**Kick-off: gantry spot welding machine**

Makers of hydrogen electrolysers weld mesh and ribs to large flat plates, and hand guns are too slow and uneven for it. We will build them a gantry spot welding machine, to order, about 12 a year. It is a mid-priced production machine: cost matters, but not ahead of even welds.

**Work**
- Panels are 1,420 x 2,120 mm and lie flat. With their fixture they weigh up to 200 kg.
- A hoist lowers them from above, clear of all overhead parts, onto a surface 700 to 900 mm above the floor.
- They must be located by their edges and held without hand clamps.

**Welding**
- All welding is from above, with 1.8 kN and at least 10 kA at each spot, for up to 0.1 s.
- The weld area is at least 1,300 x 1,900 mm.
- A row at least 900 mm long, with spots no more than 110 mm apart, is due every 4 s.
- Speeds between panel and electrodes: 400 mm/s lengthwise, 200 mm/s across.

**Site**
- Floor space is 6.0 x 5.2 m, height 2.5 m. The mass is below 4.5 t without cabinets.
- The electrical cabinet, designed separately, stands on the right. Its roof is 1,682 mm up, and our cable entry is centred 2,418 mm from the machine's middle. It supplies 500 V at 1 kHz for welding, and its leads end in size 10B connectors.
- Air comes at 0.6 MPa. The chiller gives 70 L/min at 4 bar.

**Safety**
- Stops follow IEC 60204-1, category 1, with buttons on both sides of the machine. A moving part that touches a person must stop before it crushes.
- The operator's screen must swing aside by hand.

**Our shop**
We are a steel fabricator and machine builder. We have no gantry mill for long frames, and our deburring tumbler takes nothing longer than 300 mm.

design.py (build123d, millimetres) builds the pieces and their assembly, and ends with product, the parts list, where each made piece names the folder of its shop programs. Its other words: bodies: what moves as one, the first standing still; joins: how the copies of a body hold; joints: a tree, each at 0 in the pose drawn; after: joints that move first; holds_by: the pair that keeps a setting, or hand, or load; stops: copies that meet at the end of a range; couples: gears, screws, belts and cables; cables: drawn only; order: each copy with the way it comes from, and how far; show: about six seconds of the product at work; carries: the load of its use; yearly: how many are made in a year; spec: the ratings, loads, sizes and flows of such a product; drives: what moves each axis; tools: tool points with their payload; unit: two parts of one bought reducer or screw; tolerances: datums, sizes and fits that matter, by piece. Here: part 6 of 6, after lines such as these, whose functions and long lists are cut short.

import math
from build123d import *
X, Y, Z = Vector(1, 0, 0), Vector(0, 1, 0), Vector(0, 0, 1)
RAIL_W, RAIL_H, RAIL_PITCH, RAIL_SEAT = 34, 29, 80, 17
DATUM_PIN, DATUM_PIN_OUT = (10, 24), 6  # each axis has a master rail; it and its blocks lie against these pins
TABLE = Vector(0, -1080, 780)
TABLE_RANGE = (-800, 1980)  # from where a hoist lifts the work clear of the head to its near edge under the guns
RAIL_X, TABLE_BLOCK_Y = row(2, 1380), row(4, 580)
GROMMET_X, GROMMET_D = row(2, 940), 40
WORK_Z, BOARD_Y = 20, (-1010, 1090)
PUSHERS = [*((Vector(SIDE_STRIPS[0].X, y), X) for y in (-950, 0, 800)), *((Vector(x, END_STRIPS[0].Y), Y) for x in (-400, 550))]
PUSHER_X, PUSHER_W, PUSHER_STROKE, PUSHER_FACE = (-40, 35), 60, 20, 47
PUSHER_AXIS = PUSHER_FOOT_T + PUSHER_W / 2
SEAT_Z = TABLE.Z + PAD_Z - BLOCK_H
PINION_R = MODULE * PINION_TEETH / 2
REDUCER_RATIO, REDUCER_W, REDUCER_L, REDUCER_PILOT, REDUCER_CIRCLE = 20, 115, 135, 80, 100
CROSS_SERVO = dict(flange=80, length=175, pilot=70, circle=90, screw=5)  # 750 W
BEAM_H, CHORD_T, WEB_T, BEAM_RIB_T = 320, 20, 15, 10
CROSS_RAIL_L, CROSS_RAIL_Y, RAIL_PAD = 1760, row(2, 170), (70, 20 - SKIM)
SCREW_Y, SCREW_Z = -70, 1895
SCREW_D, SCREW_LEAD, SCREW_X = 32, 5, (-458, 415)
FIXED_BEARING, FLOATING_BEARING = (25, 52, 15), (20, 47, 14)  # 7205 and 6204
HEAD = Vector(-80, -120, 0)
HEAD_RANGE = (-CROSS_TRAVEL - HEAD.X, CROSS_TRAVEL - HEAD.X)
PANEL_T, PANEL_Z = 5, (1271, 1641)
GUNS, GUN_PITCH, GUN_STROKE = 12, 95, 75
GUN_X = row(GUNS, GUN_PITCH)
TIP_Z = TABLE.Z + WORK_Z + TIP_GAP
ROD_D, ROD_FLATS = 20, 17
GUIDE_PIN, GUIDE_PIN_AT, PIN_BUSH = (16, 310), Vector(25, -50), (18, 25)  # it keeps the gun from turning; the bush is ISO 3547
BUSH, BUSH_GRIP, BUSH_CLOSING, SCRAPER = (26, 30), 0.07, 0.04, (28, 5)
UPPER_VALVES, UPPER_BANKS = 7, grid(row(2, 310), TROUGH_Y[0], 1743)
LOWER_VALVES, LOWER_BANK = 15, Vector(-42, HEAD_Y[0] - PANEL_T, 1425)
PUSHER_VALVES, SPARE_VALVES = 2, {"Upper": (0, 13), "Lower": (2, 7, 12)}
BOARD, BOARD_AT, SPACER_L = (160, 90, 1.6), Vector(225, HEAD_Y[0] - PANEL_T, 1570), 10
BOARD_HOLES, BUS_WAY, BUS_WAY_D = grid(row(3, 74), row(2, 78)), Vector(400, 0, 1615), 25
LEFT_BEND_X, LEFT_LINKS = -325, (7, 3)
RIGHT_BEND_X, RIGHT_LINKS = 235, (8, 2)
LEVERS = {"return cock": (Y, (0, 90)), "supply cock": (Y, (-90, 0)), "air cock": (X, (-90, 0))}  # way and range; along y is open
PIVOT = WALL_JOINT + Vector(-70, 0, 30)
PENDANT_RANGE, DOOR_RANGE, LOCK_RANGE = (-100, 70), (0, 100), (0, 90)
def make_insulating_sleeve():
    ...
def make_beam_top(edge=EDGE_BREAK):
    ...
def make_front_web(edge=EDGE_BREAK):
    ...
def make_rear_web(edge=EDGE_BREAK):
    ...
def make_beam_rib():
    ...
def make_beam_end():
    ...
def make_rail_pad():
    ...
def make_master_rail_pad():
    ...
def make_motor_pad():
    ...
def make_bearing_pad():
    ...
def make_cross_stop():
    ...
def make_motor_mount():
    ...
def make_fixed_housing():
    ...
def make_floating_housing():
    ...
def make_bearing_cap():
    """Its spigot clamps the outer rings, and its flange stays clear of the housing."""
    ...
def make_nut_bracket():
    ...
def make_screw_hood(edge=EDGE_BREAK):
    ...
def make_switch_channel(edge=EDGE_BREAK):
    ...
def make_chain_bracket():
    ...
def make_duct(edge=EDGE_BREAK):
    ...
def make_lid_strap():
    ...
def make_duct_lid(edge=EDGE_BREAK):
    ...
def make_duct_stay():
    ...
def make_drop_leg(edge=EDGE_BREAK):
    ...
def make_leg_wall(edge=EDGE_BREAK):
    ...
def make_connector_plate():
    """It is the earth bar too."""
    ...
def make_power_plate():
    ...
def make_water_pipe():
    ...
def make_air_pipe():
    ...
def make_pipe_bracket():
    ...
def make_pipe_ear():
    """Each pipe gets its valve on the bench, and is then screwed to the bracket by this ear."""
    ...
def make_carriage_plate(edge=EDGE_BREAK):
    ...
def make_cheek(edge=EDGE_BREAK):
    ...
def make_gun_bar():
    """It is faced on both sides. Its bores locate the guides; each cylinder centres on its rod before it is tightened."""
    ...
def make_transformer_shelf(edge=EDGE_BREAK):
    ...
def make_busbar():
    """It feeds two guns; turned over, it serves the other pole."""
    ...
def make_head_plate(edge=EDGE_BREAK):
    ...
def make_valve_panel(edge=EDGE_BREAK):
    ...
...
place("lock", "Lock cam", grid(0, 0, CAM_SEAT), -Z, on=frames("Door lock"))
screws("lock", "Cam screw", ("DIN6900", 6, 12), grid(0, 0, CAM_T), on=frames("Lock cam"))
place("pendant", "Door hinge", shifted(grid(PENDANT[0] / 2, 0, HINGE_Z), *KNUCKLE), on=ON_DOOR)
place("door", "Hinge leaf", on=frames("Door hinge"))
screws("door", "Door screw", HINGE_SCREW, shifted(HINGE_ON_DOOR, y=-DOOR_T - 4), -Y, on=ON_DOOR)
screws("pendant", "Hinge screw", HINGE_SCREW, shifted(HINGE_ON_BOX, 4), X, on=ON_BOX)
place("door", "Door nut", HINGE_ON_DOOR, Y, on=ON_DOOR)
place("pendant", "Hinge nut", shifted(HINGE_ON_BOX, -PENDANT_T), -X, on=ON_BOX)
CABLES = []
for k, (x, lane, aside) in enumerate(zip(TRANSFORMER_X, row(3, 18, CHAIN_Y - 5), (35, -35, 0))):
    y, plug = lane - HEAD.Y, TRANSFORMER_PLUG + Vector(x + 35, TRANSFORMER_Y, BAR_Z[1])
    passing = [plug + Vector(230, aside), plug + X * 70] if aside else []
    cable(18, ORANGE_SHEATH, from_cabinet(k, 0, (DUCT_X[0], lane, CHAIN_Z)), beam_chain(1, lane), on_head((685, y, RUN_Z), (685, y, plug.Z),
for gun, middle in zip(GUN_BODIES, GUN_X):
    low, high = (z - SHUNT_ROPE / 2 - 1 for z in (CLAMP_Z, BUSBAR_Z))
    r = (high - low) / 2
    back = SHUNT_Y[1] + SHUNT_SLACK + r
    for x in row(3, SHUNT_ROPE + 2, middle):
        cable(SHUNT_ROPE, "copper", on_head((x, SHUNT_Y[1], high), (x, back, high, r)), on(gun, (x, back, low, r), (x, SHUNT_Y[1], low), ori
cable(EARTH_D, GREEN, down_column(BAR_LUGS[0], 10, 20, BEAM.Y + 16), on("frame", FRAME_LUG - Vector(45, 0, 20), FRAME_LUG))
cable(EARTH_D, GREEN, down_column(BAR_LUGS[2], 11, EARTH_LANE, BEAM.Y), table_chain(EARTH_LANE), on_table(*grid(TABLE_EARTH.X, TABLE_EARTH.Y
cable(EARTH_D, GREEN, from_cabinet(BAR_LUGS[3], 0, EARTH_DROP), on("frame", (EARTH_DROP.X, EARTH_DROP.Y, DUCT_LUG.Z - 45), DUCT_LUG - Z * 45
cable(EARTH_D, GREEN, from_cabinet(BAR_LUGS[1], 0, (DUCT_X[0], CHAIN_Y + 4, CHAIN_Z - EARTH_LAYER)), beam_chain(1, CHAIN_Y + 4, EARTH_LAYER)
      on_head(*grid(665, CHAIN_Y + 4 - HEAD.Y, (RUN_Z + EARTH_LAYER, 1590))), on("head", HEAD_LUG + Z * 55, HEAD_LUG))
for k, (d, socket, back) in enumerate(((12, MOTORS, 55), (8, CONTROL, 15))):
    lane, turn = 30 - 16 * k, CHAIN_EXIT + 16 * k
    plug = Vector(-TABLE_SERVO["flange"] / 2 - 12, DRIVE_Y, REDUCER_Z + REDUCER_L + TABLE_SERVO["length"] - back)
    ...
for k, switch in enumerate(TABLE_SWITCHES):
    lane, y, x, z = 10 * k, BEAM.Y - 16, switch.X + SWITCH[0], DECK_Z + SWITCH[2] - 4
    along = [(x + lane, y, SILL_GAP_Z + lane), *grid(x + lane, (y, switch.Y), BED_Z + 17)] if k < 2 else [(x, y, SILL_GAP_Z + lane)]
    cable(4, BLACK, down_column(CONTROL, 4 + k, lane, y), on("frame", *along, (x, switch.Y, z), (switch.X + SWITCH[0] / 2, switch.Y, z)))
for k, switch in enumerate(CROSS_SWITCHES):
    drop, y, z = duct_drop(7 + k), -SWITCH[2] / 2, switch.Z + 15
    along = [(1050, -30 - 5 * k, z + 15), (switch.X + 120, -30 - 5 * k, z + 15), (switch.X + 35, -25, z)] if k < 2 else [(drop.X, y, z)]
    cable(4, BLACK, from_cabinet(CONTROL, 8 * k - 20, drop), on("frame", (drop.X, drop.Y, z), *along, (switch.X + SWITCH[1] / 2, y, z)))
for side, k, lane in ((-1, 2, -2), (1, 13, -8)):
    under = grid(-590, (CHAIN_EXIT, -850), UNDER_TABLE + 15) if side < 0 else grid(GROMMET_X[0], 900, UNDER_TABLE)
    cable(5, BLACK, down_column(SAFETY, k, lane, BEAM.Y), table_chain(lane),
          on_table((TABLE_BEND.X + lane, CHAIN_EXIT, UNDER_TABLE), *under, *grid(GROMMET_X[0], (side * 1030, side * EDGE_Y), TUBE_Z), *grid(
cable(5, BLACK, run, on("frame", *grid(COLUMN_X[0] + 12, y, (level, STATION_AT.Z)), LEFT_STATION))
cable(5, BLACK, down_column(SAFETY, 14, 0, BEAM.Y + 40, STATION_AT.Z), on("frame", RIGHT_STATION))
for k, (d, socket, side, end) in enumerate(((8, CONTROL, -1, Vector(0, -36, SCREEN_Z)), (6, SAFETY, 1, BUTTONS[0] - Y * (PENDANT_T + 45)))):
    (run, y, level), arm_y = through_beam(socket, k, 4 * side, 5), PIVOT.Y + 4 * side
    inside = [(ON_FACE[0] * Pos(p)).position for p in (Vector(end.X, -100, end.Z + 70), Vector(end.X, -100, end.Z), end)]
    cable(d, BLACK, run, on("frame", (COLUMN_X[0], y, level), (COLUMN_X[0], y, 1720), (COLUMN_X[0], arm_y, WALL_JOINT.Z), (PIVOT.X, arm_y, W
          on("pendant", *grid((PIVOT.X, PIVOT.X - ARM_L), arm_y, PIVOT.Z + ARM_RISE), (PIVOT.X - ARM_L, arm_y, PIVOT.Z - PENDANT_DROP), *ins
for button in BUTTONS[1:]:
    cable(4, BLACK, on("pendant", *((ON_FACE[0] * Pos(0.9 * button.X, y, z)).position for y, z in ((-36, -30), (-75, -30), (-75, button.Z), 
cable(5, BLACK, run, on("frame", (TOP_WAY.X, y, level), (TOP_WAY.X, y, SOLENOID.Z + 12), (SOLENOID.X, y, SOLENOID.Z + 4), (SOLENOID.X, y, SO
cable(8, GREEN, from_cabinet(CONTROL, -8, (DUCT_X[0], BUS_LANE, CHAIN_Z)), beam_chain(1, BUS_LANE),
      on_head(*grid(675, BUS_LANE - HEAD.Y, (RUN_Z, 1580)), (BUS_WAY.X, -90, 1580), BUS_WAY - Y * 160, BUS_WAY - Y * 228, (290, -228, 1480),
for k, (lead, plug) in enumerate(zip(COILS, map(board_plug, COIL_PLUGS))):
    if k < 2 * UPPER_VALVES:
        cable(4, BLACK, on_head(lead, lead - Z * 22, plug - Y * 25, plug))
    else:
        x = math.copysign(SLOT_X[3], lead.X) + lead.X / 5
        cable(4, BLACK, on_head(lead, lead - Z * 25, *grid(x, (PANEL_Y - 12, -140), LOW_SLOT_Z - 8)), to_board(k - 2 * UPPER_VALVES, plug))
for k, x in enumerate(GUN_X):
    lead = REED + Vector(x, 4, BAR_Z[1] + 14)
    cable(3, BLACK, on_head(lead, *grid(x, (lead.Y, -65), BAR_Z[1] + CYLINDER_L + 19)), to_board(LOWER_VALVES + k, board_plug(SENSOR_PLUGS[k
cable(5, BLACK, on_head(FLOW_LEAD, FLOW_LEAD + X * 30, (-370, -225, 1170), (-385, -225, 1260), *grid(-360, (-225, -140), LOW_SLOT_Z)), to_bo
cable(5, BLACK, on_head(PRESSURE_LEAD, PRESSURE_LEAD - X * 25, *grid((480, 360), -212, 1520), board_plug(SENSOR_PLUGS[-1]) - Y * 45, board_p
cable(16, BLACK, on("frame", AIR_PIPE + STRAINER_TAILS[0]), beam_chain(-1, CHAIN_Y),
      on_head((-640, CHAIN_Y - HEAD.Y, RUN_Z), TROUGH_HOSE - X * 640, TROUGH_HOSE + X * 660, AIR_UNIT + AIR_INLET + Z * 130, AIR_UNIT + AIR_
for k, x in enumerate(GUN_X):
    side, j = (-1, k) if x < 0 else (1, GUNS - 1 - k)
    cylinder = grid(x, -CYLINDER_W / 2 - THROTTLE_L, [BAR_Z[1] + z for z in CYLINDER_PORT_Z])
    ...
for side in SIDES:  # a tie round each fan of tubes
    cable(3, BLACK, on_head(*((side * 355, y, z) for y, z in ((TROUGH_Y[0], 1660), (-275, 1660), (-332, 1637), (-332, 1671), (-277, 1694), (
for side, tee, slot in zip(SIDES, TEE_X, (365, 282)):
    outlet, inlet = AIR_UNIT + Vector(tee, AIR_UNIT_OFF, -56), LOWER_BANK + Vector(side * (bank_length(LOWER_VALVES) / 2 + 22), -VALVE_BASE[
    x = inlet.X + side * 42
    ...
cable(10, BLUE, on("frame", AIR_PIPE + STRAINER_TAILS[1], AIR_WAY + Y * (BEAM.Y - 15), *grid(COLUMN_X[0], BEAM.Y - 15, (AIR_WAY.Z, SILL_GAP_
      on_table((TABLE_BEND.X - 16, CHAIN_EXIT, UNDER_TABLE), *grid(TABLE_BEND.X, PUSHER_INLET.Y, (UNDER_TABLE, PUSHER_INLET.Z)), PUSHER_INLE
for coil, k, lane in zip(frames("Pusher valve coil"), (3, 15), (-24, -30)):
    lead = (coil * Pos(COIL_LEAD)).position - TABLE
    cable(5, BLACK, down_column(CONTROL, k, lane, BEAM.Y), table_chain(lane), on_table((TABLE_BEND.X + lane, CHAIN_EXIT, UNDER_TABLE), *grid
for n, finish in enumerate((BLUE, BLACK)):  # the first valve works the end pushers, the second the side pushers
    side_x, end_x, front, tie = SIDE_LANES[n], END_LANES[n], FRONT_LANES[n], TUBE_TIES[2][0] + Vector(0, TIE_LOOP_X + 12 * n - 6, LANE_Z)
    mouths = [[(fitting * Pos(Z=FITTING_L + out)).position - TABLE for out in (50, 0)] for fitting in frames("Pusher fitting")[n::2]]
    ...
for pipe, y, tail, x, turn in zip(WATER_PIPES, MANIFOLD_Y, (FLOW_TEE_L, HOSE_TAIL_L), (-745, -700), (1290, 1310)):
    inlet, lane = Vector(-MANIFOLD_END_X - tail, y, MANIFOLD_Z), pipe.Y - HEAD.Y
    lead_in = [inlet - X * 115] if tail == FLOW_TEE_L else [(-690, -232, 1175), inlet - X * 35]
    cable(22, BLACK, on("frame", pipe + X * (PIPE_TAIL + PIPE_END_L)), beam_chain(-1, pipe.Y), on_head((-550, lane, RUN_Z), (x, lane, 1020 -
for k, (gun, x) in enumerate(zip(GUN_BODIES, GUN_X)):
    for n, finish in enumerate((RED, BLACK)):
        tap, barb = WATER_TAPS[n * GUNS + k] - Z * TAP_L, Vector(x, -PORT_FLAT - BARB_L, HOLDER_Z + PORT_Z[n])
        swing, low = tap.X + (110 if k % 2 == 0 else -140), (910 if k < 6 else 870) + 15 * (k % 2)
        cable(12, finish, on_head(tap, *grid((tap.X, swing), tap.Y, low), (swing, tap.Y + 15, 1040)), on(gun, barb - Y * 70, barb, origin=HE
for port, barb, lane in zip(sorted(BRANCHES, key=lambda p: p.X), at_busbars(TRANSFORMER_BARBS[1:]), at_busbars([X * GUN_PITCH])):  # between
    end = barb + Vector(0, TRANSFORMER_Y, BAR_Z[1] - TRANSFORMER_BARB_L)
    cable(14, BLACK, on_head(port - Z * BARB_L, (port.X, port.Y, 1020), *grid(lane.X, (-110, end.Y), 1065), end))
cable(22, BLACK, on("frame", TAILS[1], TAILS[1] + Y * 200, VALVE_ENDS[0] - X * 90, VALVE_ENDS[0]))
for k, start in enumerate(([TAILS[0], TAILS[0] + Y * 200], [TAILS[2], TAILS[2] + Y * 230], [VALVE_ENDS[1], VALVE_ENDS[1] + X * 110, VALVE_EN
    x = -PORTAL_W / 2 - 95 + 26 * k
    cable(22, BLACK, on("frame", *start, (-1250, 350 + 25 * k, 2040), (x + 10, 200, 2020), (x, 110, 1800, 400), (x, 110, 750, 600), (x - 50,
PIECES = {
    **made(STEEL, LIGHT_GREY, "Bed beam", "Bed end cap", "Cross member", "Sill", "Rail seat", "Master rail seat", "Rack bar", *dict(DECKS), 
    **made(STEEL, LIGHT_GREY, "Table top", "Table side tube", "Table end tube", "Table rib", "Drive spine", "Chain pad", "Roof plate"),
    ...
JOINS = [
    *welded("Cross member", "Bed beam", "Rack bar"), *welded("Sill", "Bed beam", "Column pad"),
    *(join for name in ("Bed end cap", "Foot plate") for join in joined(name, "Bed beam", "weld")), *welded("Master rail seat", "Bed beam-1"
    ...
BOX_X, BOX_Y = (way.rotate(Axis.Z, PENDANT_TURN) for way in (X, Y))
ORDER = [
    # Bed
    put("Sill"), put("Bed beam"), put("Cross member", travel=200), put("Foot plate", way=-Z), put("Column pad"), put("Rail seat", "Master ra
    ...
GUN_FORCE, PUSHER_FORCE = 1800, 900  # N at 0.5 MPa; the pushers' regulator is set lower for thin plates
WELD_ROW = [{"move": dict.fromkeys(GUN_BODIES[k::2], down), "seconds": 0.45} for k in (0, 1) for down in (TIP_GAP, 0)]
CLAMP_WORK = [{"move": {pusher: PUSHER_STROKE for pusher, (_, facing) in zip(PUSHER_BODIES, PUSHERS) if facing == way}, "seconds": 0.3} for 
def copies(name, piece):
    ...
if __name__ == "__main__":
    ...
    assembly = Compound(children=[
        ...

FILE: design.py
        PLACES["Front web"][0] * make_front_web(),  # Front web-1
        PLACES["Rear web"][0] * make_rear_web(),  # Rear web-1
        *copies("Beam rib", make_beam_rib()),  # Beam rib
        *copies("Beam end", make_beam_end()),  # Beam end
        PLACES["Beam top"][0] * make_beam_top(),  # Beam top-1
        PLACES["Master rail pad"][0] * make_master_rail_pad(),  # Master rail pad-1
        PLACES["Rail pad"][0] * make_rail_pad(),  # Rail pad-1
        *copies("Cross rail pin", make_dowel(*DATUM_PIN)),  # Cross rail pin
        *copies("Beam bolt", make_screw(*SCREWS["Beam bolt"])),  # Beam bolt
        *copies("Beam dowel", make_dowel(16, 40)),  # Beam dowel
        *copies("Cross rail", make_rail(CROSS_RAIL_L)),  # Cross rail
        *copies("Cross rail screw", make_screw(*SCREWS["Cross rail screw"])),  # Cross rail screw
        *copies("Cross stop", make_cross_stop()),  # Cross stop
        *copies("Cross stop screw", make_screw(*SCREWS["Cross stop screw"])),  # Cross stop screw
        *copies("Cross buffer", make_buffer()),  # Cross buffer
        PLACES["Card holder"][0] * make_card_holder(),  # Card holder-1
        PLACES["Card"][0] * make_card_window(),  # Card-1
        *copies("Web grommet", make_grommet(GROMMET_D, WEB_T, GROMMET_D - 6)),  # Web grommet
        *copies("Stop station", make_stop_station()),  # Stop station
        *copies("Stop station button", make_button(40, 34)),  # Stop station button
        *copies("Stop station screw", make_screw(*SCREWS["Stop station screw"])),  # Stop station screw
        PLACES["Motor pad"][0] * make_motor_pad(),  # Motor pad-1
        PLACES["Bearing pad"][0] * make_bearing_pad(),  # Bearing pad-1
        PLACES["Motor mount"][0] * make_motor_mount(),  # Motor mount-1
        PLACES["Fixed housing"][0] * make_fixed_housing(),  # Fixed housing-1
        PLACES["Floating housing"][0] * make_floating_housing(),  # Floating housing-1
        *copies("Housing screw", make_screw(*SCREWS["Housing screw"])),  # Housing screw
        *copies("Housing dowel", make_dowel(8, 28)),  # Housing dowel
        PLACES["Cross servo stator"][0] * make_servo_stator(**CROSS_SERVO),  # Cross servo stator-1
        *copies("Cross servo screw", make_screw(*SCREWS["Cross servo screw"])),  # Cross servo screw
        *copies("Fixed bearing outer ring", make_ring(38.6, *FIXED_BEARING[1:])),  # Fixed bearing outer ring
        PLACES["Bearing cap"][0] * make_bearing_cap(),  # Bearing cap-1
        *copies("Bearing cap screw", make_screw(*SCREWS["Bearing cap screw"])),  # Bearing cap screw
        PLACES["Floating bearing outer ring"][0] * make_ring(29.2, *FLOATING_BEARING[1:]),  # Floating bearing outer ring-1
        PLACES["Ball screw"][0] * make_ball_screw(),  # Ball screw-1
        *copies("Fixed bearing inner ring", make_ring(FIXED_BEARING[0], 38.5, FIXED_BEARING[2])),  # Fixed bearing inner ring
        PLACES["Floating bearing inner ring"][0] * make_ring(FLOATING_BEARING[0], 28.6, FLOATING_BEARING[2]),  # Floating bearing inner ring-1
        PLACES["Circlip"][0] * make_circlip(),  # Circlip-1
        PLACES["Bearing lock nut"][0] * make_lock_nut(),  # Bearing lock nut-1
        PLACES["Bellows coupling"][0] * make_coupling(),  # Bellows coupling-1
        PLACES["Cross servo rotor"][0] * make_servo_rotor(**CROSS_SERVO),  # Cross servo rotor-1
        PLACES["Screw hood"][0] * make_screw_hood(),  # Screw hood-1
        *copies("Hood screw", make_screw(*SCREWS["Hood screw"])),  # Hood screw
        PLACES["Switch channel"][0] * make_switch_channel(),  # Switch channel-1
        *copies("Switch channel screw", make_screw(*SCREWS["Switch channel screw"])),  # Switch channel screw
        *copies("Cross switch", make_proximity_switch()),  # Cross switch
        *copies("Cross switch screw", make_screw(*SCREWS["Cross switch screw"])),  # Cross switch screw
        *copies("Chain bracket", make_chain_bracket()),  # Chain bracket
        *copies("Chain bracket screw", make_screw(*SCREWS["Chain bracket screw"])),  # Chain bracket screw
        PLACES["Left chain"][0] * make_beam_chain(LEFT_LINKS[0]),  # Left chain-1
        PLACES["Left chain run"][0] * make_beam_chain_run(LEFT_LINKS[1]),  # Left chain run-1

        *copies("Left chain pin", make_chain_pin()),  # Left chain pin
        PLACES["Right chain"][0] * make_beam_chain(RIGHT_LINKS[0]),  # Right chain-1
        PLACES["Right chain run"][0] * make_beam_chain_run(RIGHT_LINKS[1]),  # Right chain run-1
        *copies("Right chain pin", make_chain_pin()),  # Right chain pin
        *copies("Chain end screw", make_screw(*SCREWS["Chain end screw"])),  # Chain end screw
        *copies("Chain end nut", make_nut(6)),  # Chain end nut
        PLACES["Duct"][0] * make_duct(),  # Duct-1
        *copies("Duct stay", make_duct_stay()),  # Duct stay
        *copies("Duct stay screw", make_screw(*SCREWS["Duct stay screw"])),  # Duct stay screw
        PLACES["Edge trim"][0] * make_edge_trim(),  # Edge trim-1
        *copies("Lid strap", make_lid_strap()),  # Lid strap
        PLACES["Duct lid"][0] * make_duct_lid(),  # Duct lid-1
        *copies("Lid screw", make_screw(*SCREWS["Lid screw"])),  # Lid screw
        PLACES["Drop leg"][0] * make_drop_leg(),  # Drop leg-1
        PLACES["Leg wall"][0] * make_leg_wall(),  # Leg wall-1
        PLACES["Connector plate"][0] * make_connector_plate(),  # Connector plate-1
        PLACES["Power plate"][0] * make_power_plate(),  # Power plate-1
        *copies("Cabinet socket", make_socket()),  # Cabinet socket
        *copies("Socket screw", make_screw(*SCREWS["Socket screw"])),  # Socket screw
        *copies("Leg tie screw", make_screw(*SCREWS["Leg tie screw"])),  # Leg tie screw
        *copies("Leg tie mount", make_tie_mount()),  # Leg tie mount
        PLACES["Pipe bracket"][0] * make_pipe_bracket(),  # Pipe bracket-1
        *copies("Pipe bracket screw", make_screw(*SCREWS["Pipe bracket screw"])),  # Pipe bracket screw
        *copies("Water pipe", make_water_pipe()),  # Water pipe
        *copies("Pipe hose tail", make_pipe_hose_tail()),  # Pipe hose tail
        PLACES["Air pipe"][0] * make_air_pipe(),  # Air pipe-1
        PLACES["Strainer"][0] * make_strainer(),  # Strainer-1
        *copies("Pipe ear", make_pipe_ear()),  # Pipe ear
        *copies("Pipe ear screw", make_screw(*SCREWS["Pipe ear screw"])),  # Pipe ear screw
        *copies("Ball valve", make_ball_valve()),  # Ball valve
        *copies("Ball valve lever", make_valve_lever()),  # Ball valve lever
        PLACES["Water valve"][0] * make_water_valve(),  # Water valve-1
        PLACES["Water valve coil"][0] * make_water_valve_coil(),  # Water valve coil-1
        *copies("Water valve screw", make_screw(*SCREWS["Water valve screw"])),  # Water valve screw
        PLACES["Carriage plate"][0] * make_carriage_plate(),  # Carriage plate-1
        *copies("Cross guide block", make_guide_block()),  # Cross guide block
        *copies("Cross block screw", make_screw(*SCREWS["Cross block screw"])),  # Cross block screw
        *copies("Cross block pin", make_dowel(*DATUM_PIN)),  # Cross block pin
        PLACES["Head striker"][0] * make_cross_stop(),  # Head striker-1
        *copies("Head striker screw", make_screw(*SCREWS["Head striker screw"])),  # Head striker screw
        PLACES["Nut bracket"][0] * make_nut_bracket(),  # Nut bracket-1
        *copies("Nut bracket screw", make_screw(*SCREWS["Nut bracket screw"])),  # Nut bracket screw
        PLACES["Ball nut"][0] * make_ball_nut(),  # Ball nut-1
        *copies("Ball nut screw", make_screw(*SCREWS["Ball nut screw"])),  # Ball nut screw
        PLACES["Switch dog"][0] * make_switch_dog(),  # Switch dog-1
        *copies("Switch dog screw", make_screw(*SCREWS["Switch dog screw"])),  # Switch dog screw
        *copies("Cheek", make_cheek()),  # Cheek
        *copies("Cheek screw", make_screw(*SCREWS["Cheek screw"])),  # Cheek screw
        PLACES["Gun bar"][0] * make_gun_bar(),  # Gun bar-1
        *copies("Gun bar screw", make_screw(*SCREWS["Gun bar screw"])),  # Gun bar screw
        PLACES["Transformer shelf"][0] * make_transformer_shelf(),  # Transformer shelf-1
        *copies("Shelf screw", make_screw(*SCREWS["Shelf screw"])),  # Shelf screw
        *copies("Weld transformer", make_transformer()),  # Weld transformer
        *copies("Transformer screw", make_screw(*SCREWS["Transformer screw"])),  # Transformer screw
        *copies("Busbar stand-off", make_stand_off(30, STAND_OFF_L, 8, 14, 18)),  # Busbar stand-off
        *copies("Busbar", make_busbar()),  # Busbar
        *copies("Terminal screw", make_screw(*SCREWS["Terminal screw"])),  # Terminal screw
        *copies("Stand-off screw", make_screw(*SCREWS["Stand-off screw"])),  # Stand-off screw
        PLACES["Head plate"][0] * make_head_plate(),  # Head plate-1
        *copies("Head plate screw", make_screw(*SCREWS["Head plate screw"])),  # Head plate screw
        PLACES["Valve panel"][0] * make_valve_panel(),  # Valve panel-1
        *copies("Valve panel screw", make_screw(*SCREWS["Valve panel screw"])),  # Valve panel screw
        *copies("Panel tie screw", make_screw(*SCREWS["Panel tie screw"])),  # Panel tie screw
        *copies("Panel tie mount", make_tie_mount()),  # Panel tie mount
        *copies("Plate tie screw", make_screw(*SCREWS["Plate tie screw"])),  # Plate tie screw
        *copies("Plate tie mount", make_tie_mount()),  # Plate tie mount
        PLACES["Panel grommet"][0] * make_grommet(BUS_WAY_D, PANEL_T, BUS_WAY_D - 6),  # Panel grommet-1
        PLACES["Back cover"][0] * make_back_cover(),  # Back cover-1
        *copies("Back cover screw", make_screw(*SCREWS["Back cover screw"])),  # Back cover screw
        PLACES["Left guard"][0] * make_left_guard(),  # Left guard-1
        *copies("Guard screw", make_screw(*SCREWS["Guard screw"])),  # Guard screw
        PLACES["Right guard"][0] * make_right_guard(),  # Right guard-1
        PLACES["Chain trough"][0] * make_chain_trough(),  # Chain trough-1
        *copies("Trough screw", make_screw(*SCREWS["Trough screw"])),  # Trough screw
        *copies("Chain run screw", make_screw(*SCREWS["Chain run screw"])),  # Chain run screw
        *copies("Chain run nut", make_nut(6)),  # Chain run nut
        *copies("Manifold tube", make_manifold_tube()),  # Manifold tube
        *copies("Manifold inlet", make_manifold_inlet()),  # Manifold inlet
        *copies("Manifold end", make_manifold_end()),  # Manifold end
        *copies("Manifold tab", make_manifold_tab()),  # Manifold tab
        *copies("Manifold hanger", make_manifold_hanger()),  # Manifold hanger
        *copies("Manifold screw", make_screw(*SCREWS["Manifold screw"])),  # Manifold screw
        *copies("Water tap", make_water_tap()),  # Water tap
        PLACES["Flow tee"][0] * make_flow_tee(),  # Flow tee-1
        PLACES["Flow switch"][0] * make_flow_switch(),  # Flow switch-1
        PLACES["Hose tail"][0] * make_hose_tail(),  # Hose tail-1
        *copies("Manifold barb", make_branch_barb()),  # Manifold barb
        *copies("Upper valve base", make_valve_base(UPPER_VALVES)),  # Upper valve base
        PLACES["Lower valve base"][0] * make_valve_base(LOWER_VALVES),  # Lower valve base-1
        PLACES["Pusher valve base"][0] * make_valve_base(PUSHER_VALVES),  # Pusher valve base-1
        *copies("Upper solenoid valve", make_solenoid_valve()),  # Upper solenoid valve
        *copies("Upper valve coil", make_valve_coil()),  # Upper valve coil
        *copies("Upper silencer", make_silencer()),  # Upper silencer
        *copies("Upper base screw", make_screw(*SCREWS["Upper base screw"])),  # Upper base screw
        *copies("Lower solenoid valve", make_solenoid_valve()),  # Lower solenoid valve
        *copies("Lower valve coil", make_valve_coil()),  # Lower valve coil
        *copies("Lower silencer", make_silencer()),  # Lower silencer
        *copies("Lower base screw", make_screw(*SCREWS["Lower base screw"])),  # Lower base screw
        *copies("Pusher solenoid valve", make_solenoid_valve()),  # Pusher solenoid valve
        *copies("Pusher valve coil", make_valve_coil()),  # Pusher valve coil
        *copies("Pusher silencer", make_silencer()),  # Pusher silencer
        *copies("Pusher base screw", make_screw(*SCREWS["Pusher base screw"])),  # Pusher base screw
        PLACES["Pusher regulator"][0] * make_pusher_regulator(),  # Pusher regulator-1
        *copies("Upper outlet plug", make_outlet_plug()),  # Upper outlet plug
        *copies("Lower outlet plug", make_outlet_plug()),  # Lower outlet plug
        *copies("Upper base nut", make_nut(5)),  # Upper base nut
        PLACES["Air spacer"][0] * make_air_spacer(),  # Air spacer-1
        PLACES["Filter regulator"][0] * make_filter_regulator(),  # Filter regulator-1
        PLACES["Lubricator"][0] * make_lubricator(),  # Lubricator-1
        *copies("Drain bowl", make_drain_bowl()),  # Drain bowl
        PLACES["Precision regulator"][0] * make_precision_regulator(),  # Precision regulator-1
        PLACES["Air tee"][0] * make_air_tee(),  # Air tee-1
        *copies("Pressure gauge", make_pressure_gauge()),  # Pressure gauge
        *copies("Air unit screw", make_screw(*SCREWS["Air unit screw"])),  # Air unit screw
        *copies("Air unit nut", make_nut(5)),  # Air unit nut
        *copies("Board spacer", make_stand_off(5, SPACER_L, 3, 6, 7)),  # Board spacer
        PLACES["Valve board"][0] * make_valve_board(),  # Valve board-1
        *copies("Valve board screw", make_screw(*SCREWS["Valve board screw"])),  # Valve board screw
        *copies("Weld cylinder", make_weld_cylinder()),  # Weld cylinder
        *copies("Reed switch", make_reed_switch()),  # Reed switch
        *copies("Rod guide", make_rod_guide()),  # Rod guide
        *copies("Cylinder screw", make_screw(*SCREWS["Cylinder screw"])),  # Cylinder screw
        *copies("Guide bush", make_guide_bush()),  # Guide bush
        *copies("Rod scraper", make_ring(ROD_D, *SCRAPER)),  # Rod scraper
        *copies("Piston rod", make_piston_rod()),  # Piston rod
        *copies("Follower", make_follower()),  # Follower
        *copies("Disc spring stack", make_disc_springs()),  # Disc spring stack
        *copies("Retaining screw", make_shoulder_screw()),  # Retaining screw
        *copies("Pin bush", make_ring(GUIDE_PIN[0] + 0.06, *PIN_BUSH)),  # Pin bush
        *copies("Guide pin", make_dowel(GUIDE_PIN[0] - 0.01, GUIDE_PIN[1])),  # Guide pin
        *copies("Follower set screw", make_screw(*SCREWS["Follower set screw"])),  # Follower set screw
        *copies("Insulating sleeve", make_insulating_sleeve()),  # Insulating sleeve
        *copies("Follower screw", make_screw(*SCREWS["Follower screw"])),  # Follower screw
        *copies("Rod insulator", make_rod_insulator()),  # Rod insulator
        *copies("Clamp block", make_clamp_block()),  # Clamp block
        *copies("Clamp screw", make_screw(*SCREWS["Clamp screw"])),  # Clamp screw
        *copies("Electrode holder", make_electrode_holder()),  # Electrode holder
        *copies("Water tube", make_water_tube()),  # Water tube
        *copies("Holder barb", make_hose_barb()),  # Holder barb
        *copies("Electrode tip", make_electrode_tip()),  # Electrode tip
        *copies("Shunt end", make_shunt_end()),  # Shunt end
        *copies("Shunt screw", make_screw(*SCREWS["Shunt screw"])),  # Shunt screw
        PLACES["Wall joint"][0] * make_wall_joint(),  # Wall joint-1
        *copies("Wall joint screw", make_screw(*SCREWS["Wall joint screw"])),  # Wall joint screw
        PLACES["Wall joint swivel"][0] * make_wall_joint_swivel(),  # Wall joint swivel-1
        PLACES["Pendant arm"][0] * make_pendant_arm(),  # Pendant arm-1
        PLACES["Box elbow"][0] * make_box_elbow(),  # Box elbow-1
        *copies("Arm pin screw", make_screw(*SCREWS["Arm pin screw"])),  # Arm pin screw
        *copies("Arm set screw", make_screw(*SCREWS["Arm set screw"])),  # Arm set screw
        PLACES["Pendant box"][0] * make_pendant_box(),  # Pendant box-1
        PLACES["Roof plate"][0] * make_roof_plate(),  # Roof plate-1
        *copies("Elbow screw", make_screw(*SCREWS["Elbow screw"])),  # Elbow screw
        *copies("Pendant handle", make_pendant_handle()),  # Pendant handle

        *copies("Handle backing", make_handle_backing()),  # Handle backing
        *copies("Handle screw", make_screw(*SCREWS["Handle screw"])),  # Handle screw
        PLACES["Touch panel"][0] * make_touch_panel(),  # Touch panel-1
        *copies("Touch panel screw", make_screw(*SCREWS["Touch panel screw"])),  # Touch panel screw
        PLACES["Emergency stop button"][0] * make_button(40, 34),  # Emergency stop button-1
        *copies("Push button", make_button(24, 14)),  # Push button
        *copies("Contact block", make_contact_block()),  # Contact block
        PLACES["Pendant door"][0] * make_pendant_door(),  # Pendant door-1
        PLACES["Door lock"][0] * make_door_lock(),  # Door lock-1
        PLACES["Lock ring nut"][0] * make_lock_ring_nut(),  # Lock ring nut-1
        PLACES["Lock insert"][0] * make_lock_insert(),  # Lock insert-1
        PLACES["Lock cam"][0] * make_lock_cam(),  # Lock cam-1
        PLACES["Cam screw"][0] * make_screw(*SCREWS["Cam screw"]),  # Cam screw-1
        *copies("Door hinge", make_door_hinge()),  # Door hinge
        *copies("Hinge leaf", make_hinge_leaf()),  # Hinge leaf
        *copies("Door screw", make_screw(*SCREWS["Door screw"])),  # Door screw
        *copies("Hinge screw", make_screw(*SCREWS["Hinge screw"])),  # Hinge screw
        *copies("Door nut", make_clinch_nut()),  # Door nut
        *copies("Hinge nut", make_clinch_nut()),  # Hinge nut
    ])

product = {
    "name": "Gantry spot welding robot",
    "yearly": 12,
    "pieces": PIECES,
    "bodies": {body: [copy for copy in BODY_OF if BODY_OF[copy] == body] for body in dict.fromkeys(BODY_OF.values())},
    "joins": JOINS,
    "joints": [
        {"name": "table", "type": "slide", "on": "frame", "moves": "table", "at": [RAIL_X[0], TABLE.Y, SEAT_Z + RAIL_H / 2], "axis": Y, "range": TABLE_RANGE},
        {"name": "pinion", "type": "hinge", "on": "table", "moves": "pinion", "at": ON_REDUCER[0].position, "axis": Z},
        {"name": "table rotor", "type": "hinge", "on": "table", "moves": "table rotor", "at": ON_REDUCER[0].position + Z * REDUCER_L, "axis": Z},
        {"name": "head", "type": "slide", "on": "frame", "moves": "head", "at": [HEAD.X, SCREW_Y, SCREW_Z], "axis": X, "range": HEAD_RANGE},
        {"name": "ball screw", "type": "hinge", "on": "frame", "moves": "ball screw", "at": [BEARING_X[0], SCREW_Y, SCREW_Z], "axis": X},
        # Over the table a tip meets the work before the stroke ends
        *({"name": gun, "type": "slide", "on": "head", "moves": gun, "at": at.position, "axis": -Z, "range": [0, GUN_STROKE]} for gun, at in zip(GUN_BODIES, frames("Weld cylinder"))),
        *({"name": pusher, "type": "slide", "on": "table", "moves": pusher, "at": TABLE + at + Z * PUSHER_AXIS, "axis": facing, "range": [0, PUSHER_STROKE]} for pusher, (at, facing) in zip(PUSHER_BODIES, PUSHERS)),
        {"name": "pendant", "type": "hinge", "on": "frame", "moves": "pendant", "at": PIVOT, "axis": Z, "range": PENDANT_RANGE, "holds_by": ["Wall joint-1", "Wall joint swivel-1"]},
        {"name": "door", "type": "hinge", "on": "pendant", "moves": "door", "at": frames("Door hinge")[0].position, "axis": Z, "range": DOOR_RANGE, "after": {"lock": LOCK_RANGE[1]}, "holds_by": "hand"},
        {"name": "lock", "type": "hinge", "on": "door", "moves": "lock", "at": frames("Door lock")[0].position, "axis": -BOX_Y, "range": LOCK_RANGE, "holds_by": ["Door lock-1", "Lock insert-1"]},
        *({"name": cock, "type": "hinge", "on": "frame", "moves": cock, "at": BALL_VALVES[k] + BALL_VALVE_STEM, "axis": Z, "range": swing, "holds_by": [f"Ball valve-{k + 1}", f"Ball valve lever-{k + 1}"]}
          for k, (cock, (_, swing)) in enumerate(LEVERS.items())),
    ],
    "stops": [{"joint": "pendant", "at": end, "between": ["Wall joint swivel-1", "Wall joint-1"]} for end in PENDANT_RANGE],
    "couples": [
        {"follows": "pinion", "drive": "table", "ratio": math.degrees(1 / PINION_R), "between": ["Pinion-1", "Rack-1"]},
        {"follows": "table rotor", "drive": "pinion", "ratio": REDUCER_RATIO, "between": ["Reducer input-1", "Reducer output-1"], "unit": True},
        {"follows": "ball screw", "drive": "head", "ratio": -360 / SCREW_LEAD, "between": ["Ball screw-1", "Ball nut-1"], "unit": True},
    ],
    "drives": [
        {"joint": "table", "by": ["Table servo stator-1", "Table servo rotor-1"], "rated": 3000, "peak": 8500, "speed": 400, "brake": True},
        {"joint": "head", "by": ["Cross servo stator-1", "Cross servo rotor-1"], "rated": 2700, "peak": 8000, "speed": 200},
        *({"joint": gun, "by": [f"Weld cylinder-{k}", f"Piston rod-{k}"], "rated": GUN_FORCE, "peak": 1.2 * GUN_FORCE, "speed": 150} for k, gun in enumerate(GUN_BODIES, 1)),
        *({"joint": pusher, "by": [f"Pusher cylinder-{k}", f"Pusher rod-{k}"], "rated": PUSHER_FORCE, "peak": 1.2 * PUSHER_FORCE, "speed": 100} for k, pusher in enumerate(PUSHER_BODIES, 1)),
    ],
    "tools": [
        {"on": "Wide board-1", "at": TABLE + Z * WORK_Z, "payload_kg": 200},
        {"on": "Electrode tip-6", "at": HEAD + Vector(GUN_X[5], 0, TIP_Z), "payload_kg": 0},
    ],
    # Rails, from their breakers in the cabinets by the six sockets on the duct's leg:
    #   500 V 1 kHz, 3 x 216 A at 5 % duty (48 A rms), from the weld inverters: sockets 1 to 3, one orange cable 3 x 10 mm2 to each
    #     transformer, with the cores of its thermal cut-out and current coil; 9 V, 12 kA from there by busbar, shunt and one gun
    #     through the work to one gun of the other pole, 10 kA or more in each spot. Each minus pole is bonded to its earthed case.
    #   3 x 230 V from the servo drives, socket 4: table 9 A (27 A peak), 4 x 2.5 mm2 by the right column and the table's chain, with
    #     2 x 1 mm2 from the drive's brake output (24 V, 0.8 A); head 4.5 A (14 A peak), 4 x 1.5 mm2 inside the beam.
    #   5 V, 0.3 A from the servo drives, socket 5: one screened cable to each encoder.
    #   24 V, 4 A from the control supply, socket 5: the valve board (green bus cable; its logic, 0.1 A, reads 12 reed switches, the flow
    #     and the pressure switch), the touch panel with its three buttons, the water valve (controller
    #     output), and six limit and home switches (controller inputs).
    #   24 V, 1.3 A through the safety relay, in cores of its own in the bus cable: the board's 29 coils; and from socket 5, by controller
    #     outputs that the relay feeds, the two pusher valves.
    #   Safety relay, socket 6: the three stop buttons in two channels, and each safety edge on an 8k2 input of its own; a further input
    #     takes the interlocked guard, which we must still supply. It blocks the inverters and cuts the coils' 24 V at once, so that the guns lift and the pushers draw back, and stops
    #     both axes in category 1 (IEC 60204-1): the drives brake at peak force, and after 0.15 s lose torque as the table's brake falls.
    #     From 400 mm/s the table stands within 25, and an edge yields 45.
    #   Earth, 16 mm2, bolted from the cabinets' bar to the connector plate, and from there to frame, table, duct and head.
    "cables": CABLES,
    "order": ORDER,
    "show": [
        {"move": {"air cock": -90}, "seconds": 0.3},
        *CLAMP_WORK, *WELD_ROW,
        {"move": {"head": 250}, "seconds": 1.3}, *WELD_ROW,
        {"move": {"table": 1200, "head": 0}, "seconds": 3}, *WELD_ROW,
    ],
    "carries": [{"on": ["Wide board-1"], "newtons": 2000}],
    # The dowel holes of each pair are drilled and reamed through both, when they are aligned and bolted
    "tolerances": {"together": [["Column foot", "Column pad"], ["Beam bottom", "Column cap"], ["Motor pad", "Motor mount"], ["Motor pad", "Fixed housing"], ["Bearing pad", "Floating housing"]]},
    "spec": {
        "grams": 3550000,
        "loads": [{"on": "Electrode tip-6", "newtons": GUN_FORCE, "way": Z, "at": HEAD + Vector(GUN_X[5], 0, TIP_Z)}, {"in": "Manifold tube-1", "bar": 4}],
        "flows": [
            {"of": "water", "bar": 4, "in": frames("Flow tee")[0].position, "out": frames("Water tap")[0].position, "bore": 5},
            {"of": "water", "bar": 4, "in": frames("Holder barb")[1].position, "out": frames("Holder barb")[0].position},
        ],
    },
}
